Homeware shops want a small Moroccan-style lantern for one tea light. It has coloured, patterned glass sides and a door, and it stands on a table or hangs from a hook. People buy it for the pattern of light and to shield the flame from draughts. They change the candle through the door, often with the wax still liquid, so it must go in and out level. The lantern is used indoors and on sheltered terraces.

It is a cheap gift item, so cost matters a great deal. We sell 60,000 a year.

We are a metal homeware maker with presses and a die shop, brakes, lathes, cold headers, wire formers, spot and arc welding, casting, plating and paint lines. Our suppliers cover glass, fasteners, mouldings, castings and packaging.

| Need | Target or limit |
|---|---|
| Candle | tea light 38 to 39 mm across, 15 to 17 mm high, 12 g of wax, four hours |
| Height, hanging handle down | 220 mm at most |
| Plan, door shut, handle and catch in any position | within 120 x 120 mm |
| Mass without candle | 350 g at most |
| Wick to glass | 25 mm at least |
| Burning | steady for the full four hours, door shut |
| Hook | 3 to 6 mm wire |
| Hanging load | 15 N without lasting bend |
| Standing | upright on a 10 degree slope, facing any way |
| Door opening | 180 degrees at least |
| Pull on the door's free edge | 10 N: outward when shut, away from the hinges when open |
| Door catch | stays where it is left; 10 N at most to move |
| Cost | low; few bought parts, little handwork |

**Design reasoning**

**What the candle and the hook demand**

1. *Heat and air.* Twelve grams of wax at about 42 kJ/g over four hours gives 12 × 42,000 / 14,400 = 35 W. Burning it takes about 15 times its mass in air, or 180 g, which is roughly 10 cm³/s. Anything over the flame gets hot, so I use no plastic, glue or soft solder.

2. *Loads.* The lantern with its candle comes to 306 g, or 3.0 N. The 15 N hanging load is five times that and governs the ring, roof and floor joints. The 10 N door pull governs the hinges and catch.

**Six sides, so that a candle fits through one of them**

3. *Plan.* The candle must pass level, so one side needs about 40 mm clear. An octagon loses. Even 105 mm across flats, which leaves 7.5 mm all round for a flared foot, has sides of only 43.5 mm. Less 5.6 mm for the post that carries the catch, that is 38 mm. A square works, but at equal flame clearance its walls run 320 mm round against 277 mm for a hexagon. I take a hexagon 80 mm across flats: one door and five fixed panes.

4. *Sheet.* Cage, base and door are 0.5 mm DC01 steel. It bends to a 0.5 mm inside radius and spot welds well. About 175 g of the 294 g empty mass is sheet; at 0.8 mm the lantern would weigh about 400 g and miss its limit.

**A roof that can be pierced flat**

5. *Dome.* A one-piece drawn onion dome needs several draws, and its holes must then be pierced from many directions. I use six identical panels, each curved one way only, so the pattern is punched in flat strip and keeps its shape. At 360,000 panels a year one progressive die pays. Each strip forms the top rail, a half-round cornice and the dome.

6. *Outlets.* Three 6 × 8 mm slots per cornice give 18 × 48 = 864 mm². Sixty-six petal holes in the dome add to that.

7. *Top.* The panel tips turn in over a bought M4 nut, which the six-sided spire keeps from turning. A drawn cap covers the tips, and a ball finial of C10C steel screws down through it. The finial is cold headed, thread rolled and cross drilled for the ring.

**A cage glazed after painting**

8. *Posts.* Six 94 mm posts stand in front of the rails and butt under the cornice. Four are alike, bent to 120 degrees. The hinge post has no leg in the doorway, only a tab behind the rail over it, and the latch post's leg is cut back between two lugs. That leaves about 40 mm clear.

9. *Fixed panes.* Tabs folded against each pane would load the glass and need touching up. Instead, each 36 × 93 mm pane slides up through two ears on its sill into a clip behind the top rail, and the floor closes the way out. Seats are 2.8 mm wide for 2.3 mm glass, with 0.8 mm of play at the top and 0.5 mm at each side.

10. *Base.* The floor and six flared flaps are one blank. Ten sill tabs pass through the floor and fold under it. Six 6 mm floor holes give 170 mm² of inlet, so the air in item 1 needs only about 0.06 m/s. Seventy-two diamonds in the skirt feed them. A drawn cup of 41 mm bore centres the candle.

**A door that folds back, and a catch that cannot be lost**

11. *Door.* It lies in front of the opening, so it needs no close fit inside it. Two stiles lap over two rails; four rail fingers fold behind the glass, clear of it.

12. *Hinges.* Loose hinge leaves would add pieces and welds. I curl the knuckles from the hinge post and hinge stile. The axis stands beyond the door's edge, so the door swings 236 degrees, until its bolt guides meet the next post. The 2 mm headed pins are tight in the post's 1.9 mm bores and free in the door's 2.3 mm bores.

13. *Catch.* A sprung clip loses its hold as it relaxes. A wire bolt that wears loose falls shut. It slides in two curled guides on the door and drops into a curled keeper on the latch post. Its finger bend is trapped between the guides, giving a 10.5 mm stroke: 9.0 mm in the keeper when down, 1.5 mm clear when lifted. The guides toe in by 1.9 degrees to drag on the wire.

**How the pieces are made**

- Posts, sills, clips, stiles, rails, guides and keeper: progressive dies. They need laps wide enough for a weld and reliefs beside bends.
- Base: progressive die, with five flaps folded in one stroke and the sixth on a brake.
- Cup and cap: blanked, drawn and trimmed, the cup in one draw and the cap in two.
- Sheet edges that hands meet, at doorway, door, cup and feet: coined in the dies to a radius of about 0.15 mm on both faces.
- Finial and hinge pins: cold headed; the pins are zinc plated.
- Ring and bolt: hard-drawn low-carbon steel wire, counted as S355, cut and bent on a wire former.
- Bought: the M4 nut, rolled patterned glass, cut to plain rectangles, and a printed leaflet.
- Steel pieces other than the pins are painted after welding.

**Order of assembly**

1. Set the six roof panels on a form that holds the nut and spot weld them. Add cap and finial.
2. Weld on the glass clips, posts, sills and keeper. Close the ring through the ball.
3. Weld the cup to the base. Weld the door frame, then its guides with the bolt between them.
4. Paint cage, base and door separately. Work the ring and bolt free.
5. Slide in the five panes, fit the base and fold its ten tabs. Touch up the folds.
6. Glaze the door, hang it and squeeze in the pins. Set the bolt's drag with pliers. Pack the lantern with its leaflet.

**Check against the brief**

| Target | Verdict |
|---|---|
| Candle | met, but narrowly: 41 mm cup; doorway about 40 mm wide, which leaves a 39 mm candle under 0.5 mm at each side |
| Height | met: 199.6 mm |
| Plan | met: 107.8 mm over the skirt's corners; 102 mm deep with the bolt's grip pointing out |
| Mass | met: 294 g |
| Wick to glass | met: about 34 mm with candle and pane both at the worst end of their play |
| Burning | to be tested, in still air and in a draught; if the flame starves or flickers, the air holes or door gaps must change |
| Hook | met: ring 29.7 mm inside |
| Hanging load | to be tested; the ring works at 7.5 × 16 / 1.19 = 101 MPa, the cage at an estimated 30 MPa |
| Slope | met: even with all its mass at the top, 200 × tan 10° = 35 mm, inside the 47 mm to the foot's edge |
| Door opening | met: 236 degrees |
| Door pull | to be tested; pulled at the door's lower corner, the lower hinge takes 10 × 72 / 40 = 18 N, and its door knuckle's strip bends at 18 × 2.55 / 0.25 = 184 MPa, within the 140 to 280 MPa at which DC01 may yield, so the 6 mm knuckle must be made taller before release; a guide strap sees 10 × 4.5 / 0.58 = 77 MPa |
| Catch | to be tested; drag is set to 1 to 5 N |
| Cost | not costed; 41 spot welds and ten folded tabs are the main labour, still to be priced |

**Trade-offs and open points**

- Dome and ring get hot in use. The leaflet packed with each lantern warns the user to let it cool before lifting it. But the bolt is worked while the wax is liquid: its heat and the ring's must be measured, and a grip too hot to hold redesigned.
- Sheet edges and feet are not hemmed, and there is one coat of paint. Ring and bolt are painted in place. That this keeps rust off on a terrace isn't shown; if a damp test fails, the steel needs zinc under the paint. Cut square, 0.5 mm sheet could cut a hand, so the dies coin the edges that hands meet, at doorway, door, cup and feet; this adds die work and needs a sharp-edge test. The rounding is a note on the die drawings; the model shows these edges square.
- The toe-in is finer than the scatter of stamped pieces, so each bolt is set by hand.
- Nothing seals the door: 1.5 mm of light shows above it and 3.5 mm below. Hinge play lets its free edge sag about 0.3 mm.
- Changing a fixed pane means straightening the ten tabs.
- Pushed sideways at the finial with its foot held, the cage might yield from about 7 N, short of the 16 N in the model's spec. This stays open: the posts must be stiffened, then tested. Standing free, it tips first, at 3.0 × 47 / 195 = 0.7 N.

design.py (build123d, millimetres) builds the pieces and their assembly, and ends with product, the parts list, where each made piece names the folder of its shop programs. Its other words: bodies: what moves as one, the first standing still; joins: how the copies of a body hold; joints: a tree, each at 0 in the pose drawn; holds_by: the pair that keeps a setting, or hand, or load; stops: copies that meet at the end of a range; order: each copy with the way it comes from, and how far; show: about six seconds of the product at work; slack: loose by nature, but captive; prop: only held or worked on; carries: the load of its use; yearly: how many are made in a year; spec: the ratings, loads, sizes and flows of such a product; turn: leaves its place by turning.

FILE: design.py
"""Six-sided tea light lantern: stamped steel sheet, welded and painted, with patterned glass."""
from math import atan, cos, degrees, radians, sin, sqrt, tan

from build123d import *


SHEET, HEADING_STEEL = "steel DC01", "cold-heading steel C10C"
WIRE_STEEL = "structural steel S355"
T = 0.5  # sheet
BEND_R = 0.5
FOLD = BEND_R + T  # what a square bend adds to a leg
TAN30, COS30 = tan(radians(30)), cos(radians(30))
COMPASS = ((1, 0), (0, 1), (-1, 0), (0, -1))
SIDES = range(6)  # side 0 has the door; the far sides repeat the near ones
GLAZED = SIDES[1:]

# Body
APOTHEM = 40  # axis to the outside of the posts
RAIL_FACE = APOTHEM - T
FLOOR_Z, SILL_Z, RAIL_Z, POST_Z = 22, 30, 110, 116
POST_H, POST_MID = POST_Z - FLOOR_Z, (FLOOR_Z + POST_Z) / 2
WINDOW_W, SEAM = 31, 0.18
POST_BEND_X = (APOTHEM - FOLD) * TAN30
POST_LEG = POST_BEND_X - WINDOW_W / 2
POST = [POST_LEG, (60, BEND_R), POST_LEG]

# Doorway: 40 clear, so that a standard 38 tea light goes in level. The hinge post has no leg in it
LATCH_EDGE = 17.5

# Base
FLOOR_APOTHEM = 41.2
SKIRT_ANGLE, SKIRT_R, FLAP_R = 77, 1, 2.5
FLAP_L = (FLOOR_Z - (SKIRT_R + T) * (1 - cos(radians(SKIRT_ANGLE)))) / sin(radians(SKIRT_ANGLE)) - T / tan(radians(SKIRT_ANGLE))
SKIRT = [FLOOR_APOTHEM, (SKIRT_ANGLE, SKIRT_R), FLAP_L]
FLAP_TOP_W, FLAP_FOOT_W = 48.6, 53.6
FLAP_ROOT_W, FLAP_EASE = 46.6, 1.5  # a bend relief at each corner
DIAMOND_W, DIAMOND_H, DIAMOND_DX, DIAMOND_DY = 6.4, 5.5, 4.1, 3.5
GROUP_PITCH, GROUP_DOWN = 16, 9
TAB_W, TAB_L, TAB_XS = 10, 3, (-12, 12)  # the sills' tabs pass through the floor and are folded under it
TAB_SLOT, TAB_SLOT_OUT = (TAB_W + 1, 1), RAIL_FACE - 0.35
AIR_D, AIR_CIRCLE = 6, 54  # air holes in the floor
CUP_BORE, CUP_H, CUP_R = 41, 8.5, 1.5  # for a standard 38 tea light
CUP = [CUP_BORE / 2 - CUP_R, (90, CUP_R), CUP_H - CUP_R - T]
CANDLE_D, CANDLE_H, WICK_D, WICK_H = 38, 15, 1.5, 7

# Roof: rail, cornice and onion dome in one strip. Places are measured along the strip.
CORNICE_R = 6  # the half-round is three bends with a sheet's thickness between them
CORNICE = [(-75, 1), T, (27, CORNICE_R), T, (86, CORNICE_R), T, (27, CORNICE_R), T, (-65, 1)]
DOME = [5.5, (56, 28), 13.2, (-38, 28), 6.5]
TIP = [(72, BEND_R), 1.2]  # under the cap it turns in and lies on the finial's nut
ROOF = [POST_Z - RAIL_Z, *CORNICE, *DOME, *TIP]
LAP_W, LAP_L, LAP_NOTCH = 4.2, 6, 0.6  # above the cornice a tab reaches behind the next panel
SLOT_W, SLOT_H, SLOT_PITCH, SLOT_AT = 6, 8, 15, 16.3
FLOWER_AT, LEAVES_AT, LEAF_ANGLE = 44, 64, 42
SHORT_PETAL, LONG_PETAL = (2.6, 10.4, 2.4), (3.4, 14.8, 3.3)  # from, to, width, before the tips are rounded
PUNCH_R = 0.3

# Cap, finial and ring
CAP = [2.7, (50, 1), (27, 13)]  # it sits on the six ridges, at its rim and at their tips
CAP_Z, CAP_H = 191.4, 6  # its top, and its depth as trimmed
BALL_D, BALL_SEAT, EYE_D = 9, 5.2, 4.5
BALL_UP = sqrt(BALL_D**2 - BALL_SEAT**2) / 2
STEM_D, STEM_L, STEM_PITCH, CAP_HOLE_D = 4, 8, 0.7, 4.2  # M4
NUT_AF, NUT_H = 7, 3.2  # ISO 4032 M4; the six-sided spire keeps it from turning
RING_R, RING_WIRE, RING_GAP = 16, 2.3, 0.2
RING_TAIL = 60  # degrees at each end that stay straight until it is closed
RING_TAIL_L = radians(RING_TAIL) * RING_R - RING_GAP / 2
RING_TURN, RING_LEAN, RING_DROP = -17, 36.3, 0.57  # it lies in the eye and against the dome

# Glass
GLASS_T, GLASS_EDGE = 2.3, 0.3  # thickness over the relief, and seamed edge
TOP_PLAY, SIDE_PLAY = 0.8, 0.5  # panes are cut to size or up to 0.5 under
GLASS_SEAT = GLASS_T + 0.5  # room for the glass's scatter of 0.2 and for paint
PANE_W, PANE_H = 36, 93
PANE_LEAN = degrees(atan(T / (RAIL_Z - FLOOR_Z)))  # from the sill up to its clip
# The glass's relief of quatrefoils, lilies, dots, rosettes and ribs is flat-topped
RELIEF, MOTIF_PITCH, MOTIF_SHIFT, PANE_MOTIF_UP, DOOR_MOTIF_UP = 0.3, 38, -4, 15, 12
LOBE_X, LOBE_Y, RIDGE_RS, RIDGE_W = 8, 10, (8.6, 6.6), 0.9
LOBES = ((0, LOBE_X), (90, LOBE_Y), (180, LOBE_X), (270, LOBE_Y))
DOT_R, DOT_ARC, DOT_ROWS = 0.45, 220, ((3.4, 9), (4.7, 12))  # radius of each row, and its dots
BOSS_R, BUD, SPRIG, SPRIG_OUT, SPRIG_ASIDE, SPRIG_ANGLE = 1.5, (2.9, 1.7), (1.8, 0.7), 4.3, 1.8, 30
RIB, RIB_PITCH, RIBS = (20, 0.4), 1, 7
ROSETTE_X, ROSETTE_R, ROSETTE_PETAL = 17, 4, (2.4, 0.9)
SEAT = [(90, BEND_R), GLASS_SEAT - 2 * BEND_R, (90, BEND_R)]  # a channel round the glass's edge
FINGER_W, FINGER_L, FINGER_XS = 4, 5, (-11, 11)

# A fixed pane slides up through its sill's two ears into its clip, and the floor shuts it in
SILL_H = SILL_Z - FLOOR_Z
SILL_W, WING_W, WING_UP = 42, 5, 3  # its wings are the laps behind the posts
EAR, EAR_H, NOTCH_W = [PANE_W / 2 + SIDE_PLAY - BEND_R, *SEAT, 3.5], 3, 0.8
SILL_TAB = [SILL_H + T - BEND_R, (90, BEND_R), TAB_L]
CLIP_W = 26
CLIP = [FLOOR_Z + PANE_H + TOP_PLAY - RAIL_Z - BEND_R, *SEAT, 2.5, (-30, BEND_R), 1.5]  # its fingers end in a lead-in

# Door
DOOR_LEFT, DOOR_RIGHT, DOOR_Z, DOOR_H, FRAME_W = -24, 16, 25.5, 83, 7.5
DOOR_DEPTH = 2 * T + GLASS_SEAT
DOOR_FACE, DOOR_MID, DOOR_TOP = APOTHEM + DOOR_DEPTH, (DOOR_LEFT + DOOR_RIGHT) / 2, DOOR_Z + DOOR_H
DOOR_PANE_W = DOOR_RIGHT - DOOR_LEFT - 2 * (T + SIDE_PLAY)
DOOR_PANE_H = DOOR_H - 2 * T - TOP_PLAY
DOOR_RAIL_W = DOOR_PANE_W - 1
STILE = [FRAME_W - FOLD, (90, BEND_R), DOOR_DEPTH - FOLD]
DOOR_RAIL = [FRAME_W - FOLD, *SEAT, FINGER_L]  # its fingers bend at the ledge's edge, clear of the glass
LUG_EDGE, LUG_H = 13, 4.5  # its two corners shut against lugs of the latch post
LATCH_LEG = [(WINDOW_W / 2, FLOOR_Z, DOOR_Z), (LUG_EDGE, DOOR_Z, DOOR_Z + LUG_H), (LATCH_EDGE, DOOR_Z + LUG_H, DOOR_TOP - LUG_H),
             (LUG_EDGE, DOOR_TOP - LUG_H, DOOR_TOP), (WINDOW_W / 2, DOOR_TOP, POST_Z)]  # that leg's edge, from and to what height

WIRE, CURL = 2, 300
KNUCKLE_R, PIN_SEAT_R = 1.15, 0.95  # the pin runs free in the door's knuckle and is tight in the post's two
HINGE_ZS, HINGE_H, KNUCKLE_H, HINGE_PLAY, HINGE_GAP = (50.5, 90.5), 15, 4.2, 0.6, 0.4
DOOR_KNUCKLE_H = HINGE_H - 2 * KNUCKLE_H - HINGE_PLAY
HINGE_STILE = [*STILE[:2], 1]  # a short lip beside the glass
HINGE_X, HINGE_OUT = DOOR_LEFT - HINGE_GAP - T - KNUCKLE_R, 41
KINK = 60  # from the lip out to the door's knuckles
KINK_L = (HINGE_GAP + T + (KNUCKLE_R - BEND_R) * (1 - cos(radians(KINK)))) / sin(radians(KINK))
KINK_AT = DOOR_FACE - FOLD - HINGE_OUT - KINK_L * cos(radians(KINK)) + (KNUCKLE_R - BEND_R) * sin(radians(KINK))
DOOR_KNUCKLE = [*STILE[:2], KINK_AT, (-KINK, BEND_R), KINK_L, (-CURL, KNUCKLE_R)]
KNUCKLE_AT, KNUCKLE_UP = HINGE_X / 2 + HINGE_OUT * COS30, HINGE_OUT / 2 - HINGE_X * COS30 - APOTHEM  # along the hinge post's side, and off it
POST_LIP = [KNUCKLE_AT - WINDOW_W / 2 - FOLD - PIN_SEAT_R, (-90, BEND_R), 1]  # turned out, it carries the knuckles
POST_KNUCKLE = [*POST_LIP[:2], KNUCKLE_UP - BEND_R, (CURL, PIN_SEAT_R)]
LIP_TOP = HINGE_ZS[1] + HINGE_H
POST_HEAD = [POST_LEG - 2 * T / COS30, (60, BEND_R), LAP_L]  # reaches behind the rail over the door
HEAD_Z, HEAD_SLIT = LIP_TOP + NOTCH_W, 1
PIN_HEAD_D, PIN_HEAD_H, PIN_POINT = 3.2, 0.7, 0.3
DOOR_SWING = 236  # wide open, the guides land on the next post

GUIDE_R, KEEPER_R, BOLT_POINT = 1.2, 1.5, 0.5  # a wide bore and a pointed bolt find each other
BOLT_X, BOLT_OUT = LATCH_EDGE + T + KEEPER_R, DOOR_FACE + T + GUIDE_R
STRAP_H, KEEPER_Z, GUIDE_ZS = 14, 31.5, (47, 83.5)
GUIDE = [10.5, (CURL, GUIDE_R)]
# The guides toe in and spring the wire by 0.06, so that it stays up or down; pliers set its drag to 1 to 5 N at the last check
GUIDE_SKEWS = (-1.9, 1.9)
KEEPER = [POST_BEND_X - LATCH_EDGE - FOLD, (90, BEND_R), BOLT_OUT - APOTHEM - FOLD, (CURL, KEEPER_R)]
BOLT_TURN = (-185, 49)  # its grip swings from the stile's face round to the post
BOLT_L, GRIP_ANGLE, GRIP_R, GRIP_LEG = 61.5, 70, 2.2, 5.5
GRIP_H = 4 * GRIP_R * sin(radians(GRIP_ANGLE)) + 2 * GRIP_LEG * cos(radians(GRIP_ANGLE))
BOLT_BELOW = GUIDE_ZS[1] - GRIP_H - GUIDE_ZS[0]
BOLT_ABOVE = BOLT_L - BOLT_BELOW - GRIP_H
STROKE = BOLT_BELOW - STRAP_H


# A strip is a list of flat lengths and bends (degrees, inside radius). It starts at the
# origin along +y, with its underside on z = 0, and a positive bend turns up.
def flat_length(step):
    if not isinstance(step, tuple):
        return step
    angle, radius = step
    return radians(abs(angle)) * (radius + k_factor(radius) * T)


def k_factor(radius):
    return 0.38 if radius <= T else 0.43 if radius <= 3 * T else 0.5


def developed(strip):
    return sum(map(flat_length, strip))


def along(strip, distance):
    """The plane of the strip's underside at a distance along its blank."""
    place = Location()
    for step in strip:
        share = min(max(distance / flat_length(step), 0), 1)
        distance -= flat_length(step)
        if isinstance(step, tuple):
            centre = step[1] + T if step[0] > 0 else -step[1]
            place *= Pos(Z=centre) * Rot(X=step[0] * share) * Pos(Z=-centre)
        else:
            place *= Pos(Y=step * share)
    return place


def point(strip, distance, up=0):
    """(y, z) of the strip there, so far up from its underside."""
    at = (along(strip, distance) * Pos(Z=up)).position
    return at.Y, at.Z


def profile(strip, first=0):
    """The strip's cross-section, from its step `first` on."""
    with BuildSketch() as section:
        with BuildLine():
            for i, step in list(enumerate(strip))[first:]:
                for up in (0, T):
                    a, b, c = (point(strip, developed(strip[:i]) + f * flat_length(step), up) for f in (0, 0.5, 1))
                    ThreePointArc(a, b, c) if isinstance(step, tuple) else Line(a, c)
            for end in (developed(strip[:first]), developed(strip)):
                Line(point(strip, end), point(strip, end, T))
        make_face()
    return section.sketch


def bent(strip, width, centres=(0,)):
    """The strip as solids of one width, about the given x."""
    with BuildPart() as part:
        with BuildSketch(*[Plane.YZ.offset(x) for x in centres]):
            add(profile(strip))
        extrude(amount=width / 2, both=True)
    return part.part


def rounded(corners):
    """A face from corners (x, y, radius)."""
    with BuildSketch() as face:
        Polygon(*[c[:2] for c in corners], align=None)
        for x, y, radius in corners:
            if radius:
                fillet(face.vertices().sort_by_distance((x, y, 0))[0], radius)
    return face.sketch


def petal(size, centre, angle):
    """A petal hole as (corners, x, place along the strip, angle)."""
    start, end, width = size
    length, middle = end - start, (start + end) / 2
    half = [(0, -length / 2, PUNCH_R), (width / 2, -length / 5, 0.6 * length), (width / 2, length / 5, 0.6 * length)]
    corners = half + [(-x, -y, radius) for x, y, radius in half]
    return corners, -middle * sin(radians(angle)), centre + middle * cos(radians(angle)), angle


FLOWER = [petal(LONG_PETAL if i % 2 else SHORT_PETAL, FLOWER_AT, 45 * i) for i in range(8)]
LEAVES = [petal(SHORT_PETAL if i else LONG_PETAL, LEAVES_AT, LEAF_ANGLE * i) for i in (-1, 0, 1)]
DIAMOND = [(x * DIAMOND_W / 2, y * DIAMOND_H / 2, PUNCH_R) for x, y in COMPASS]
DIAMONDS = [(i * GROUP_PITCH + x * DIAMOND_DX, GROUP_DOWN + y * DIAMOND_DY) for i in (-1, 0, 1) for x, y in COMPASS]
HALF_FLAP = [(FLAP_ROOT_W / 2, 0, 0), (FLAP_TOP_W / 2, FLAP_EASE, 1), (FLAP_FOOT_W / 2, FLAP_L, FLAP_R)]
FLAP = HALF_FLAP + [(-x, y, r) for x, y, r in HALF_FLAP[::-1]]
LAP_AT = developed(ROOF[:-len(DOME + TIP)]) + DOME[0] / 2
LAP = [(RAIL_FACE - point(ROOF, LAP_AT)[1] - FOLD) * TAN30 - T / COS30, (60, BEND_R), LAP_L]
TAB_SLOTS = [Rot(Z=60 * k) * Pos(x, TAB_SLOT_OUT) for k in GLAZED for x in TAB_XS]
POST_KNUCKLES = [z + up + KNUCKLE_H / 2 - POST_MID for z in HINGE_ZS for up in (0, HINGE_H - KNUCKLE_H)]
DOOR_KNUCKLES = [DOOR_Z + DOOR_H / 2 - z - KNUCKLE_H - DOOR_KNUCKLE_H / 2 for z in HINGE_ZS]


def make_base():
    """Lies upside down: the floor's top face is z = 0."""
    flap_plane = Plane(along(SKIRT, developed(SKIRT[:2])))
    with BuildPart() as flap:
        with BuildSketch(Plane.YZ):
            add(profile(SKIRT[:2], first=1))
        extrude(amount=FLAP_ROOT_W / 2, both=True)
        with BuildSketch(flap_plane):
            add(rounded(FLAP))
            with Locations(*DIAMONDS):
                add(rounded(DIAMOND), mode=Mode.SUBTRACT)
        extrude(amount=T)
    with BuildPart() as base:
        with BuildSketch():
            RegularPolygon(FLOOR_APOTHEM, 6, major_radius=False)
            with PolarLocations(AIR_CIRCLE / 2, 6):
                Circle(AIR_D / 2, mode=Mode.SUBTRACT)
            with Locations(*TAB_SLOTS):
                Rectangle(*TAB_SLOT, mode=Mode.SUBTRACT)
        extrude(amount=T)
        with PolarLocations(0, 6):
            add(flap.part)
    return base.part


def make_cup():
    with BuildPart() as cup:
        with BuildSketch(Plane.XZ):
            add(profile(CUP))
        revolve(axis=Axis.Z)
    return cup.part


def make_post():
    return bent(POST, POST_H)


def make_latch_post():
    """Its x runs downward."""
    with BuildPart() as post:
        for edge, z0, z1 in LATCH_LEG:
            add(bent([*POST[:2], POST_BEND_X - edge], z1 - z0, [POST_MID - (z0 + z1) / 2]))
    return post.part


def make_hinge_post():
    with BuildPart() as post:
        add(bent(POST_HEAD, POST_Z - HEAD_Z, [(HEAD_Z + POST_Z) / 2 - POST_MID]))
        with Locations((RAIL_Z - T - POST_MID, POST_HEAD[0], 0)):  # a slit lets the rails' corner in
            Box(POST_H, FOLD * COS30 + HEAD_SLIT, 6 * T, align=(Align.MIN, Align.MIN, Align.CENTER), mode=Mode.SUBTRACT)
        add(bent([POST_LIP[0] - T], POST_H))
        add(bent(POST_LIP, LIP_TOP - FLOOR_Z, [(FLOOR_Z + LIP_TOP) / 2 - POST_MID]))
        add(bent(POST_KNUCKLE, KNUCKLE_H, POST_KNUCKLES))
    return post.part


def sill_plate():
    with BuildSketch() as plate:
        Rectangle(SILL_W, SILL_H - EAR_H - NOTCH_W, align=(Align.CENTER, Align.MIN))
        Rectangle(2 * (EAR[0] - T), SILL_H, align=(Align.CENTER, Align.MIN))
        with GridLocations(SILL_W - WING_W, 0, 2, 1):
            Rectangle(WING_W, WING_UP, align=(Align.CENTER, Align.MAX))
    return plate.sketch


def make_sill(folded=True):
    """Its tabs stand straight until the base is on."""
    with BuildPart() as sill:
        extrude(sill_plate(), T)
        with Locations((0, SILL_H - EAR_H / 2)), PolarLocations(0, 2, 90):
            add(bent(EAR, EAR_H))
        add(bent(SILL_TAB if folded else [developed(SILL_TAB)], TAB_W, TAB_XS))
    return sill.part


def make_roof_panel():
    with BuildPart() as panel:
        add(bent(ROOF, 2 * APOTHEM))
        slot_foot = Plane(along(ROOF, SLOT_AT - SLOT_H / 2) * Rot(X=90))
        with BuildSketch(slot_foot), GridLocations(SLOT_PITCH, 0, 3, 1):
            Rectangle(SLOT_W, 4 * T)
        revolve(axis=Axis(slot_foot.from_local_coords((0, CORNICE_R + T)), (1, 0, 0)),
                revolution_arc=degrees(SLOT_H / (CORNICE_R + T / 2)), mode=Mode.SUBTRACT)
        for corners, x, at, angle in FLOWER + LEAVES:
            with BuildSketch(Plane(along(ROOF, at) * Pos(X=x) * Rot(Z=angle))):
                add(rounded(corners))
            extrude(amount=3, both=True, mode=Mode.SUBTRACT)
        for side in (-1, 1):  # mitred seams
            split(bisect_by=Plane((0, 0, RAIL_FACE - SEAM), z_dir=(side * COS30, 0, -sin(radians(30)))))
        with Locations(along(ROOF, LAP_AT) * Rot(Z=-90)):
            with Locations((0, LAP[0] - T)):
                Box(LAP_W + 2 * LAP_NOTCH, LAP_L, 4 * T, align=(Align.CENTER, Align.MIN, Align.CENTER), mode=Mode.SUBTRACT)
            add(bent(LAP, LAP_W))
    return panel.part


def make_cap():
    """Lies upside down: its top face is z = 0."""
    with BuildPart() as cap:
        with BuildSketch(Plane.XZ):
            add(profile(CAP))
        revolve(axis=Axis.Z)
        split(bisect_by=Plane.XY.offset(CAP_H), keep=Keep.BOTTOM)
        Hole(CAP_HOLE_D / 2)
    return cap.part


def make_finial():
    with BuildPart() as finial:
        with Locations((0, 0, BALL_UP)):
            Sphere(BALL_D / 2)
            Cylinder(EYE_D / 2, BALL_D, rotation=(0, 90, 0), mode=Mode.SUBTRACT)
        split(bisect_by=Plane.XY)
        with BuildSketch():
            Circle(STEM_D / 2)
        extrude(amount=-STEM_L)
    return finial.part


def make_nut():
    with BuildPart() as nut:
        with BuildSketch():
            RegularPolygon(NUT_AF / 2, 6, major_radius=False)
        extrude(amount=NUT_H)
        Hole(STEM_D / 2)
    return nut.part


def make_ring(closed=True):
    """Its ends meet at the origin, inside the ball."""
    start = degrees(RING_GAP / RING_R) / 2 if closed else RING_TAIL
    with BuildPart() as ring:
        with BuildLine() as hoop:
            arc = CenterArc((0, -RING_R), RING_R, 90 + start, 360 - 2 * start)
            if not closed:
                Line(arc @ 0 - (arc % 0) * RING_TAIL_L, arc @ 0)
                Line(arc @ 1, arc @ 1 + (arc % 1) * RING_TAIL_L)
        with BuildSketch(Plane(hoop.wire() @ 0, z_dir=hoop.wire() % 0)):
            Circle(RING_WIRE / 2)
        sweep()
    return ring.part


def fingered(strip, width, folded=True):
    """An angle with two fingers."""
    with BuildPart() as part:
        add(bent(strip[:3], width))
        add(bent(strip if folded else [*strip[:2], developed(strip[2:])], FINGER_W, FINGER_XS))
    return part.part


def make_glass_clip():
    return fingered(CLIP, CLIP_W)


def make_door_rail(folded=True):
    """Its fingers stand straight until the glass is in."""
    return fingered(DOOR_RAIL, DOOR_RAIL_W, folded)


def make_latch_stile():
    return bent(STILE, DOOR_H)


def make_hinge_stile():
    with BuildPart() as stile:
        add(bent(HINGE_STILE, DOOR_H))
        add(bent(DOOR_KNUCKLE, DOOR_KNUCKLE_H, DOOR_KNUCKLES))
    return stile.part


def make_hinge_pin():
    with BuildPart() as pin:
        with BuildSketch():
            Circle(WIRE / 2)
        extrude(amount=-HINGE_H)
        chamfer(pin.edges().sort_by(Axis.Z)[0], PIN_POINT)
        with BuildSketch():
            Circle(PIN_HEAD_D / 2)
        extrude(amount=PIN_HEAD_H)
    return pin.part


def make_guide():
    return bent(GUIDE, STRAP_H)


def make_keeper():
    return bent(KEEPER, STRAP_H)


def make_bolt():
    with BuildPart() as bolt:
        with BuildLine(Plane.XZ):
            reach = 2 * GRIP_R * (1 - cos(radians(GRIP_ANGLE))) + GRIP_LEG * sin(radians(GRIP_ANGLE))
            tip = reach + GRIP_R * (1 / cos(radians(GRIP_ANGLE)) - 1)
            middle, half = BOLT_BELOW + GRIP_H / 2, tip / tan(radians(GRIP_ANGLE))
            FilletPolyline((0, 0), (0, middle - half), (tip, middle), (0, middle + half), (0, BOLT_L), radius=GRIP_R)
        with BuildSketch():
            Circle(WIRE / 2)
        sweep()
        chamfer(bolt.faces().filter_by(Plane.XY).edges(), BOLT_POINT)
    return bolt.part


def quatrefoil(radius):
    with BuildSketch() as shape:
        with Locations(*[(x * LOBE_X, y * LOBE_Y) for x, y in COMPASS]):
            Circle(radius)
        Circle(radius + 1)
    return shape.sketch

def motif():
    """One repeat of the relief that is rolled into the glass."""
    with BuildSketch() as relief:
        with Locations((0, MOTIF_PITCH / 2)), GridLocations(0, RIB_PITCH, 1, RIBS):
            Rectangle(*RIB)
        with Locations((0, 0), (0, MOTIF_PITCH)):
            add(quatrefoil(RIDGE_RS[0] + RIDGE_W), mode=Mode.SUBTRACT)
        for radius in RIDGE_RS:
            add(quatrefoil(radius))
            add(quatrefoil(radius - RIDGE_W), mode=Mode.SUBTRACT)
        Circle(BOSS_R)
        with PolarLocations(SPRIG_OUT, 4), Locations(*[Pos(Y=side * SPRIG_ASIDE) * Rot(Z=side * SPRIG_ANGLE) for side in (-1, 1)]):
            Ellipse(*SPRIG)
        for angle, out in LOBES:
            with Locations(Rot(Z=angle) * Pos(X=out)):
                with Locations((-0.5, 0)):
                    Ellipse(*BUD)
                for radius, count in DOT_ROWS:
                    with PolarLocations(radius, count, -DOT_ARC / 2, DOT_ARC, endpoint=True):
                        RegularPolygon(DOT_R, 6)
        with GridLocations(2 * ROSETTE_X, 0, 2, 1), Locations((0, MOTIF_PITCH / 2)), PolarLocations(ROSETTE_R, 8):
            Ellipse(*ROSETTE_PETAL)
    return relief.sketch


def glass(width, height, motif_y):
    """Seamed pane, cut from patterned sheet; the top of its relief is z = 0."""
    with BuildPart() as pane:
        with BuildSketch(Plane.XY.offset(-RELIEF)):
            Rectangle(width, height)
        extrude(amount=RELIEF - GLASS_T)
        chamfer(pane.edges().filter_by(Axis.Z, reverse=True), GLASS_EDGE)
        with BuildSketch():
            with Locations((MOTIF_SHIFT, motif_y - MOTIF_PITCH / 2)), GridLocations(0, MOTIF_PITCH, 1, 4):
                add(motif())
            Rectangle(width - 3 * GLASS_EDGE, height - 3 * GLASS_EDGE, mode=Mode.INTERSECT)
        extrude(amount=-RELIEF)
    return pane.part


def make_pane():
    return glass(PANE_W, PANE_H, PANE_MOTIF_UP)


def make_door_pane():
    return glass(DOOR_PANE_W, DOOR_PANE_H, DOOR_MOTIF_UP)


def make_tea_light():
    with BuildPart() as candle:
        with BuildSketch():
            Circle(CANDLE_D / 2)
        extrude(amount=CANDLE_H)
        fillet(candle.edges().sort_by(Axis.Z)[0], 1)
        with BuildSketch(Plane.XY.offset(CANDLE_H)):
            Circle(WICK_D / 2)
        extrude(amount=WICK_H)
    return candle.part


UP, DOWN, LEFT, RIGHT, IN, OUT = (0, 0, 1), (0, 0, -1), (-1, 0, 0), (1, 0, 0), (0, 1, 0), (0, -1, 0)


def on_side(side, x, out, z, runs, faces):
    """Puts a piece on a side of the lantern, with its y along `runs` and its z along `faces`."""
    return Rot(Z=60 * side) * Plane((x, -out, z), x_dir=Vector(runs).cross(Vector(faces)), z_dir=faces).location


if __name__ == "__main__":
    post, sill, roof_panel, clip, pane = make_post(), make_sill(), make_roof_panel(), make_glass_clip(), make_pane()
    pin, door_rail, guide = make_hinge_pin(), make_door_rail(), make_guide()
    door_middle, tips_z = DOOR_Z + DOOR_H / 2, RAIL_Z + point(ROOF, developed(ROOF), T)[0]
    finial_place, guide_place = Pos(Z=CAP_Z) * Rot(Z=RING_TURN), on_side(0, -GUIDE[0], DOOR_FACE, 0, RIGHT, OUT)
    assembly = Compound(children=[
        Pos(Z=FLOOR_Z) * Rot(X=180) * make_base(),  # Base-1
        Pos(Z=FLOOR_Z) * make_cup(),  # Cup-1
        on_side(1, -WINDOW_W / 2, APOTHEM, POST_MID, LEFT, IN) * make_latch_post(),  # Latch post-1
        *[on_side(k, WINDOW_W / 2, APOTHEM, POST_MID, RIGHT, IN) * post for k in GLAZED[:-1]],  # Post
        on_side(5, WINDOW_W / 2, APOTHEM, POST_MID, RIGHT, IN) * make_hinge_post(),  # Hinge post-1
        *[on_side(k, 0, RAIL_FACE, SILL_Z, DOWN, IN) * sill for k in GLAZED],  # Sill
        *[on_side(k, 0, RAIL_FACE, RAIL_Z, UP, IN) * roof_panel for k in SIDES],  # Roof panel
        Pos(Z=CAP_Z) * Rot(X=180) * make_cap(),  # Cap-1
        Pos(Z=tips_z - NUT_H) * make_nut(),  # Nut-1
        finial_place * make_finial(),  # Finial-1
        finial_place * Pos(Z=BALL_UP) * Rot(X=90 + RING_LEAN) * Pos(Y=-RING_DROP) * make_ring(),  # Ring-1
        *[on_side(k, 0, RAIL_FACE - T, RAIL_Z, UP, IN) * clip for k in GLAZED],  # Glass clip
        *[on_side(k, 0, RAIL_FACE - T, FLOOR_Z, UP, OUT) * Rot(X=-PANE_LEAN) * Pos(Y=PANE_H / 2) * pane for k in GLAZED],  # Pane
        *[Pos(HINGE_X, -HINGE_OUT, z) * Rot(X=180) * pin for z in HINGE_ZS],  # Hinge pin
        on_side(0, POST_BEND_X, APOTHEM, KEEPER_Z + STRAP_H / 2, LEFT, OUT) * make_keeper(),  # Keeper-1
        on_side(0, DOOR_LEFT + FRAME_W, DOOR_FACE, door_middle, LEFT, IN) * make_hinge_stile(),  # Hinge stile-1
        on_side(0, DOOR_RIGHT - FRAME_W, DOOR_FACE, door_middle, RIGHT, IN) * make_latch_stile(),  # Latch stile-1
        on_side(0, DOOR_MID, DOOR_FACE - T, DOOR_Z + FRAME_W, DOWN, IN) * door_rail,  # Door rail-1
        on_side(0, DOOR_MID, DOOR_FACE - T, DOOR_TOP - FRAME_W, UP, IN) * door_rail,  # Door rail-2
        on_side(0, DOOR_MID, DOOR_FACE - 2 * T, DOOR_Z + T + DOOR_PANE_H / 2, UP, OUT) * make_door_pane(),  # Door pane-1
        *[Pos(BOLT_X, 0, z + STRAP_H / 2) * Rot(Y=skew) * guide_place * guide for z, skew in zip(GUIDE_ZS, GUIDE_SKEWS)],  # Guide
        Pos(BOLT_X, -BOLT_OUT, GUIDE_ZS[0]) * make_bolt(),  # Bolt-1
        Pos(Z=FLOOR_Z + T) * make_tea_light(),  # Tea light-1
    ])


def copies(name, numbers):
    return [f"{name}-{n}" for n in numbers]


def made(name, material=SHEET, **more):
    return {name: {"folder": name.lower().replace(" ", "_"), "material": material, "finish": "#6ea306 paint", **more}}


def patterned(width, height):
    return {"bought": f"green rolled patterned glass {width:g} x {height:g} x {GLASS_T}", "material": "glass", "finish": "#3f9a62 clear glass"}


def put(names, way, travel=40):
    return {"put": [names] if isinstance(names, str) else names, "from": list(way), "travel": travel}


def outward(side, out=1, right=0):
    """A move in the terms of one side."""
    return [round(v, 3) for v in (Rot(Z=60 * side) * Pos(right, -out)).position]


POSTS = ["Latch post-1", *copies("Post", GLAZED[:-1]), "Hinge post-1"]  # each at the right of its side
product = {
    "name": "Six-sided tea light lantern",
    "yearly": 60000,
    "pieces": {
        **made("Base"), **made("Cup"), **made("Post"), **made("Latch post"), **made("Hinge post"), **made("Sill", set=True),
        **made("Roof panel"), **made("Cap"), **made("Finial", HEADING_STEEL), **made("Ring", WIRE_STEEL, set=True),
        **made("Glass clip"), **made("Hinge pin", HEADING_STEEL, finish="zinc steel"),
        **made("Keeper"), **made("Hinge stile"), **made("Latch stile"), **made("Door rail", set=True),
        **made("Guide"), **made("Bolt", WIRE_STEEL),
        "Nut": {"bought": "ISO4032 M4"},
        "Pane": patterned(PANE_W, PANE_H),
        "Door pane": patterned(DOOR_PANE_W, DOOR_PANE_H),
        "Tea light": {"bought": "tea light candle 38 x 15", "material": "wax", "finish": "white", "grams": 12, "prop": True},
    },
    "bodies": {
        "frame": ["Base-1"],
        "door": ["Hinge stile-1", "Latch stile-1", "Door rail-1", "Door rail-2", "Door pane-1", "Guide-1", "Guide-2"],
        "bolt": ["Bolt-1"],
        "ring": ["Ring-1"],
    },
    "joins": [
        # All welds are spot welds on laps; the keeper's foot takes a flat electrode under its curl.
        ["Cup-1", "Base-1", "weld"],
        *[[f"Roof panel-{k + 1}", POSTS[k - i], "weld"] for k in SIDES for i in (0, 1)],
        *[[f"Roof panel-{k + 1}", f"Roof panel-{(k + 1) % 6 + 1}", "weld"] for k in SIDES],
        *[[f"Sill-{k}", POSTS[k - i], "weld"] for k in GLAZED for i in (0, 1)],
        *[[f"Glass clip-{k}", f"Roof panel-{k + 1}", "weld"] for k in GLAZED],
        ["Keeper-1", "Latch post-1", "weld"],
        *[[f"Door rail-{i}", stile, "weld"] for i in (1, 2) for stile in ("Hinge stile-1", "Latch stile-1")],
        *[[f"Guide-{i}", "Latch stile-1", "weld"] for i in (1, 2)],
        *[[f"Sill-{k}", "Base-1", "stake"] for k in GLAZED],
        *[[f"Hinge pin-{i}", "Hinge post-1", "press"] for i in (1, 2)],
        ["Tea light-1", "Cup-1", "rests"],
    ],
    "joints": [
        {"name": "door", "type": "hinge", "on": "frame", "moves": "door", "at": [HINGE_X, -HINGE_OUT, HINGE_ZS[0]], "axis": DOWN,
         "range": [0, DOOR_SWING], "holds_by": "hand"},
        {"name": "bolt", "type": "turn-slide", "on": "door", "moves": "bolt", "at": [BOLT_X, -BOLT_OUT, GUIDE_ZS[0]], "axis": UP,
         "range": {"slide": [-STROKE, 0], "turn": BOLT_TURN}, "holds_by": ["Bolt-1", "Guide-1"]},
        {"name": "ring", "type": "hinge", "on": "frame", "moves": "ring", "at": [0, 0, CAP_Z + BALL_UP],
         "axis": outward(RING_TURN / 60, 0, right=1), "range": [0, 360 - 2 * RING_LEAN], "slack": True},
    ],
    "stops": [
        {"joint": "door", "at": 0, "between": ["Latch stile-1", "Latch post-1"]},
        {"joint": "door", "at": DOOR_SWING, "between": ["Guide-1", "Post-4"]},
        {"joint": "bolt.slide", "at": 0, "between": ["Bolt-1", "Guide-2"]},
        {"joint": "bolt.slide", "at": -STROKE, "between": ["Bolt-1", "Guide-1"]},
        {"joint": "bolt.turn", "at": BOLT_TURN[0], "between": ["Bolt-1", "Latch stile-1"]},
        {"joint": "bolt.turn", "at": BOLT_TURN[1], "between": ["Bolt-1", "Latch post-1"]},
    ],
    "order": [
        # The roof is built on a form that holds the nut; the posts butt under the cornice and nest on its corners.
        *[put(f"Roof panel-{k + 1}", outward(k + 0.5)) for k in SIDES],
        put("Nut-1", DOWN), put("Cap-1", UP), put("Finial-1", UP),
        *[put(f"Glass clip-{k}", DOWN) for k in GLAZED],
        put("Hinge post-1", DOWN), *[put(POSTS[k], outward(k + 0.5)) for k in SIDES[:-1]],
        *[put(f"Sill-{k}", DOWN) for k in GLAZED],
        put("Keeper-1", OUT), put("Ring-1", outward(RING_TURN / 60, -1)),
        # The cage is painted now, which also locks the finial's thread, and is glazed through its open bottom.
        *[put(f"Pane-{k}", DOWN, PANE_H + 10) for k in GLAZED],
        {"group": "base", "steps": [put("Base-1", UP), put("Cup-1", UP)]},  # base and door are each painted by themselves
        put("@base", DOWN),
        # The lantern is sold empty: the user puts the candle in, level, through the open door
        {"put": ["Tea light-1"], "path": [[0, 0, CUP_H + 1], [LATCH_EDGE - CANDLE_D / 2 - 1, 0, 0], [0, -80, 0]]},
        {"group": "door", "steps": [
            put("Hinge stile-1", OUT), put("Latch stile-1", OUT), put(copies("Door rail", (1, 2)), IN),
            put("Guide-1", OUT), put("Bolt-1", UP), put("Guide-2", UP), put("Door pane-1", IN)]},
        put("@door", OUT),
        {"put": copies("Hinge pin", (1, 2)), "path": [[0, 0, -HINGE_H - 1], [-30, 0, 0]]},  # squeezed home with pliers
    ],
    "carries": [{"on": ["Cup-1"], "newtons": 0.2}],
    "spec": {
        "size": [108, 95, 200], "grams": 306,  # with the candle
        "hot": {"Tea light-1": 70},
        "loads": [{"on": "Ring-1", "newtons": 15, "way": UP}, {"on": "Finial-1", "newtons": 16, "way": RIGHT}],
        "flows": [{"of": "air", "in": [0, -APOTHEM, FLOOR_Z / 2], "out": [0, -APOTHEM, POST_Z + SLOT_H], "bore": 5}],
    },
    "show": [
        {"move": {"bolt.turn": -90}, "seconds": 0.5},
        {"move": {"door": 125}, "seconds": 1.3},
        {"light": True, "seconds": 0.8},
        {"move": {"door": 0}, "seconds": 1.3},
        {"move": {"bolt.slide": -STROKE, "bolt.turn": 0}, "seconds": 0.8},
        {"move": {"ring": 180 - RING_LEAN}, "seconds": 1.3},
    ],
}
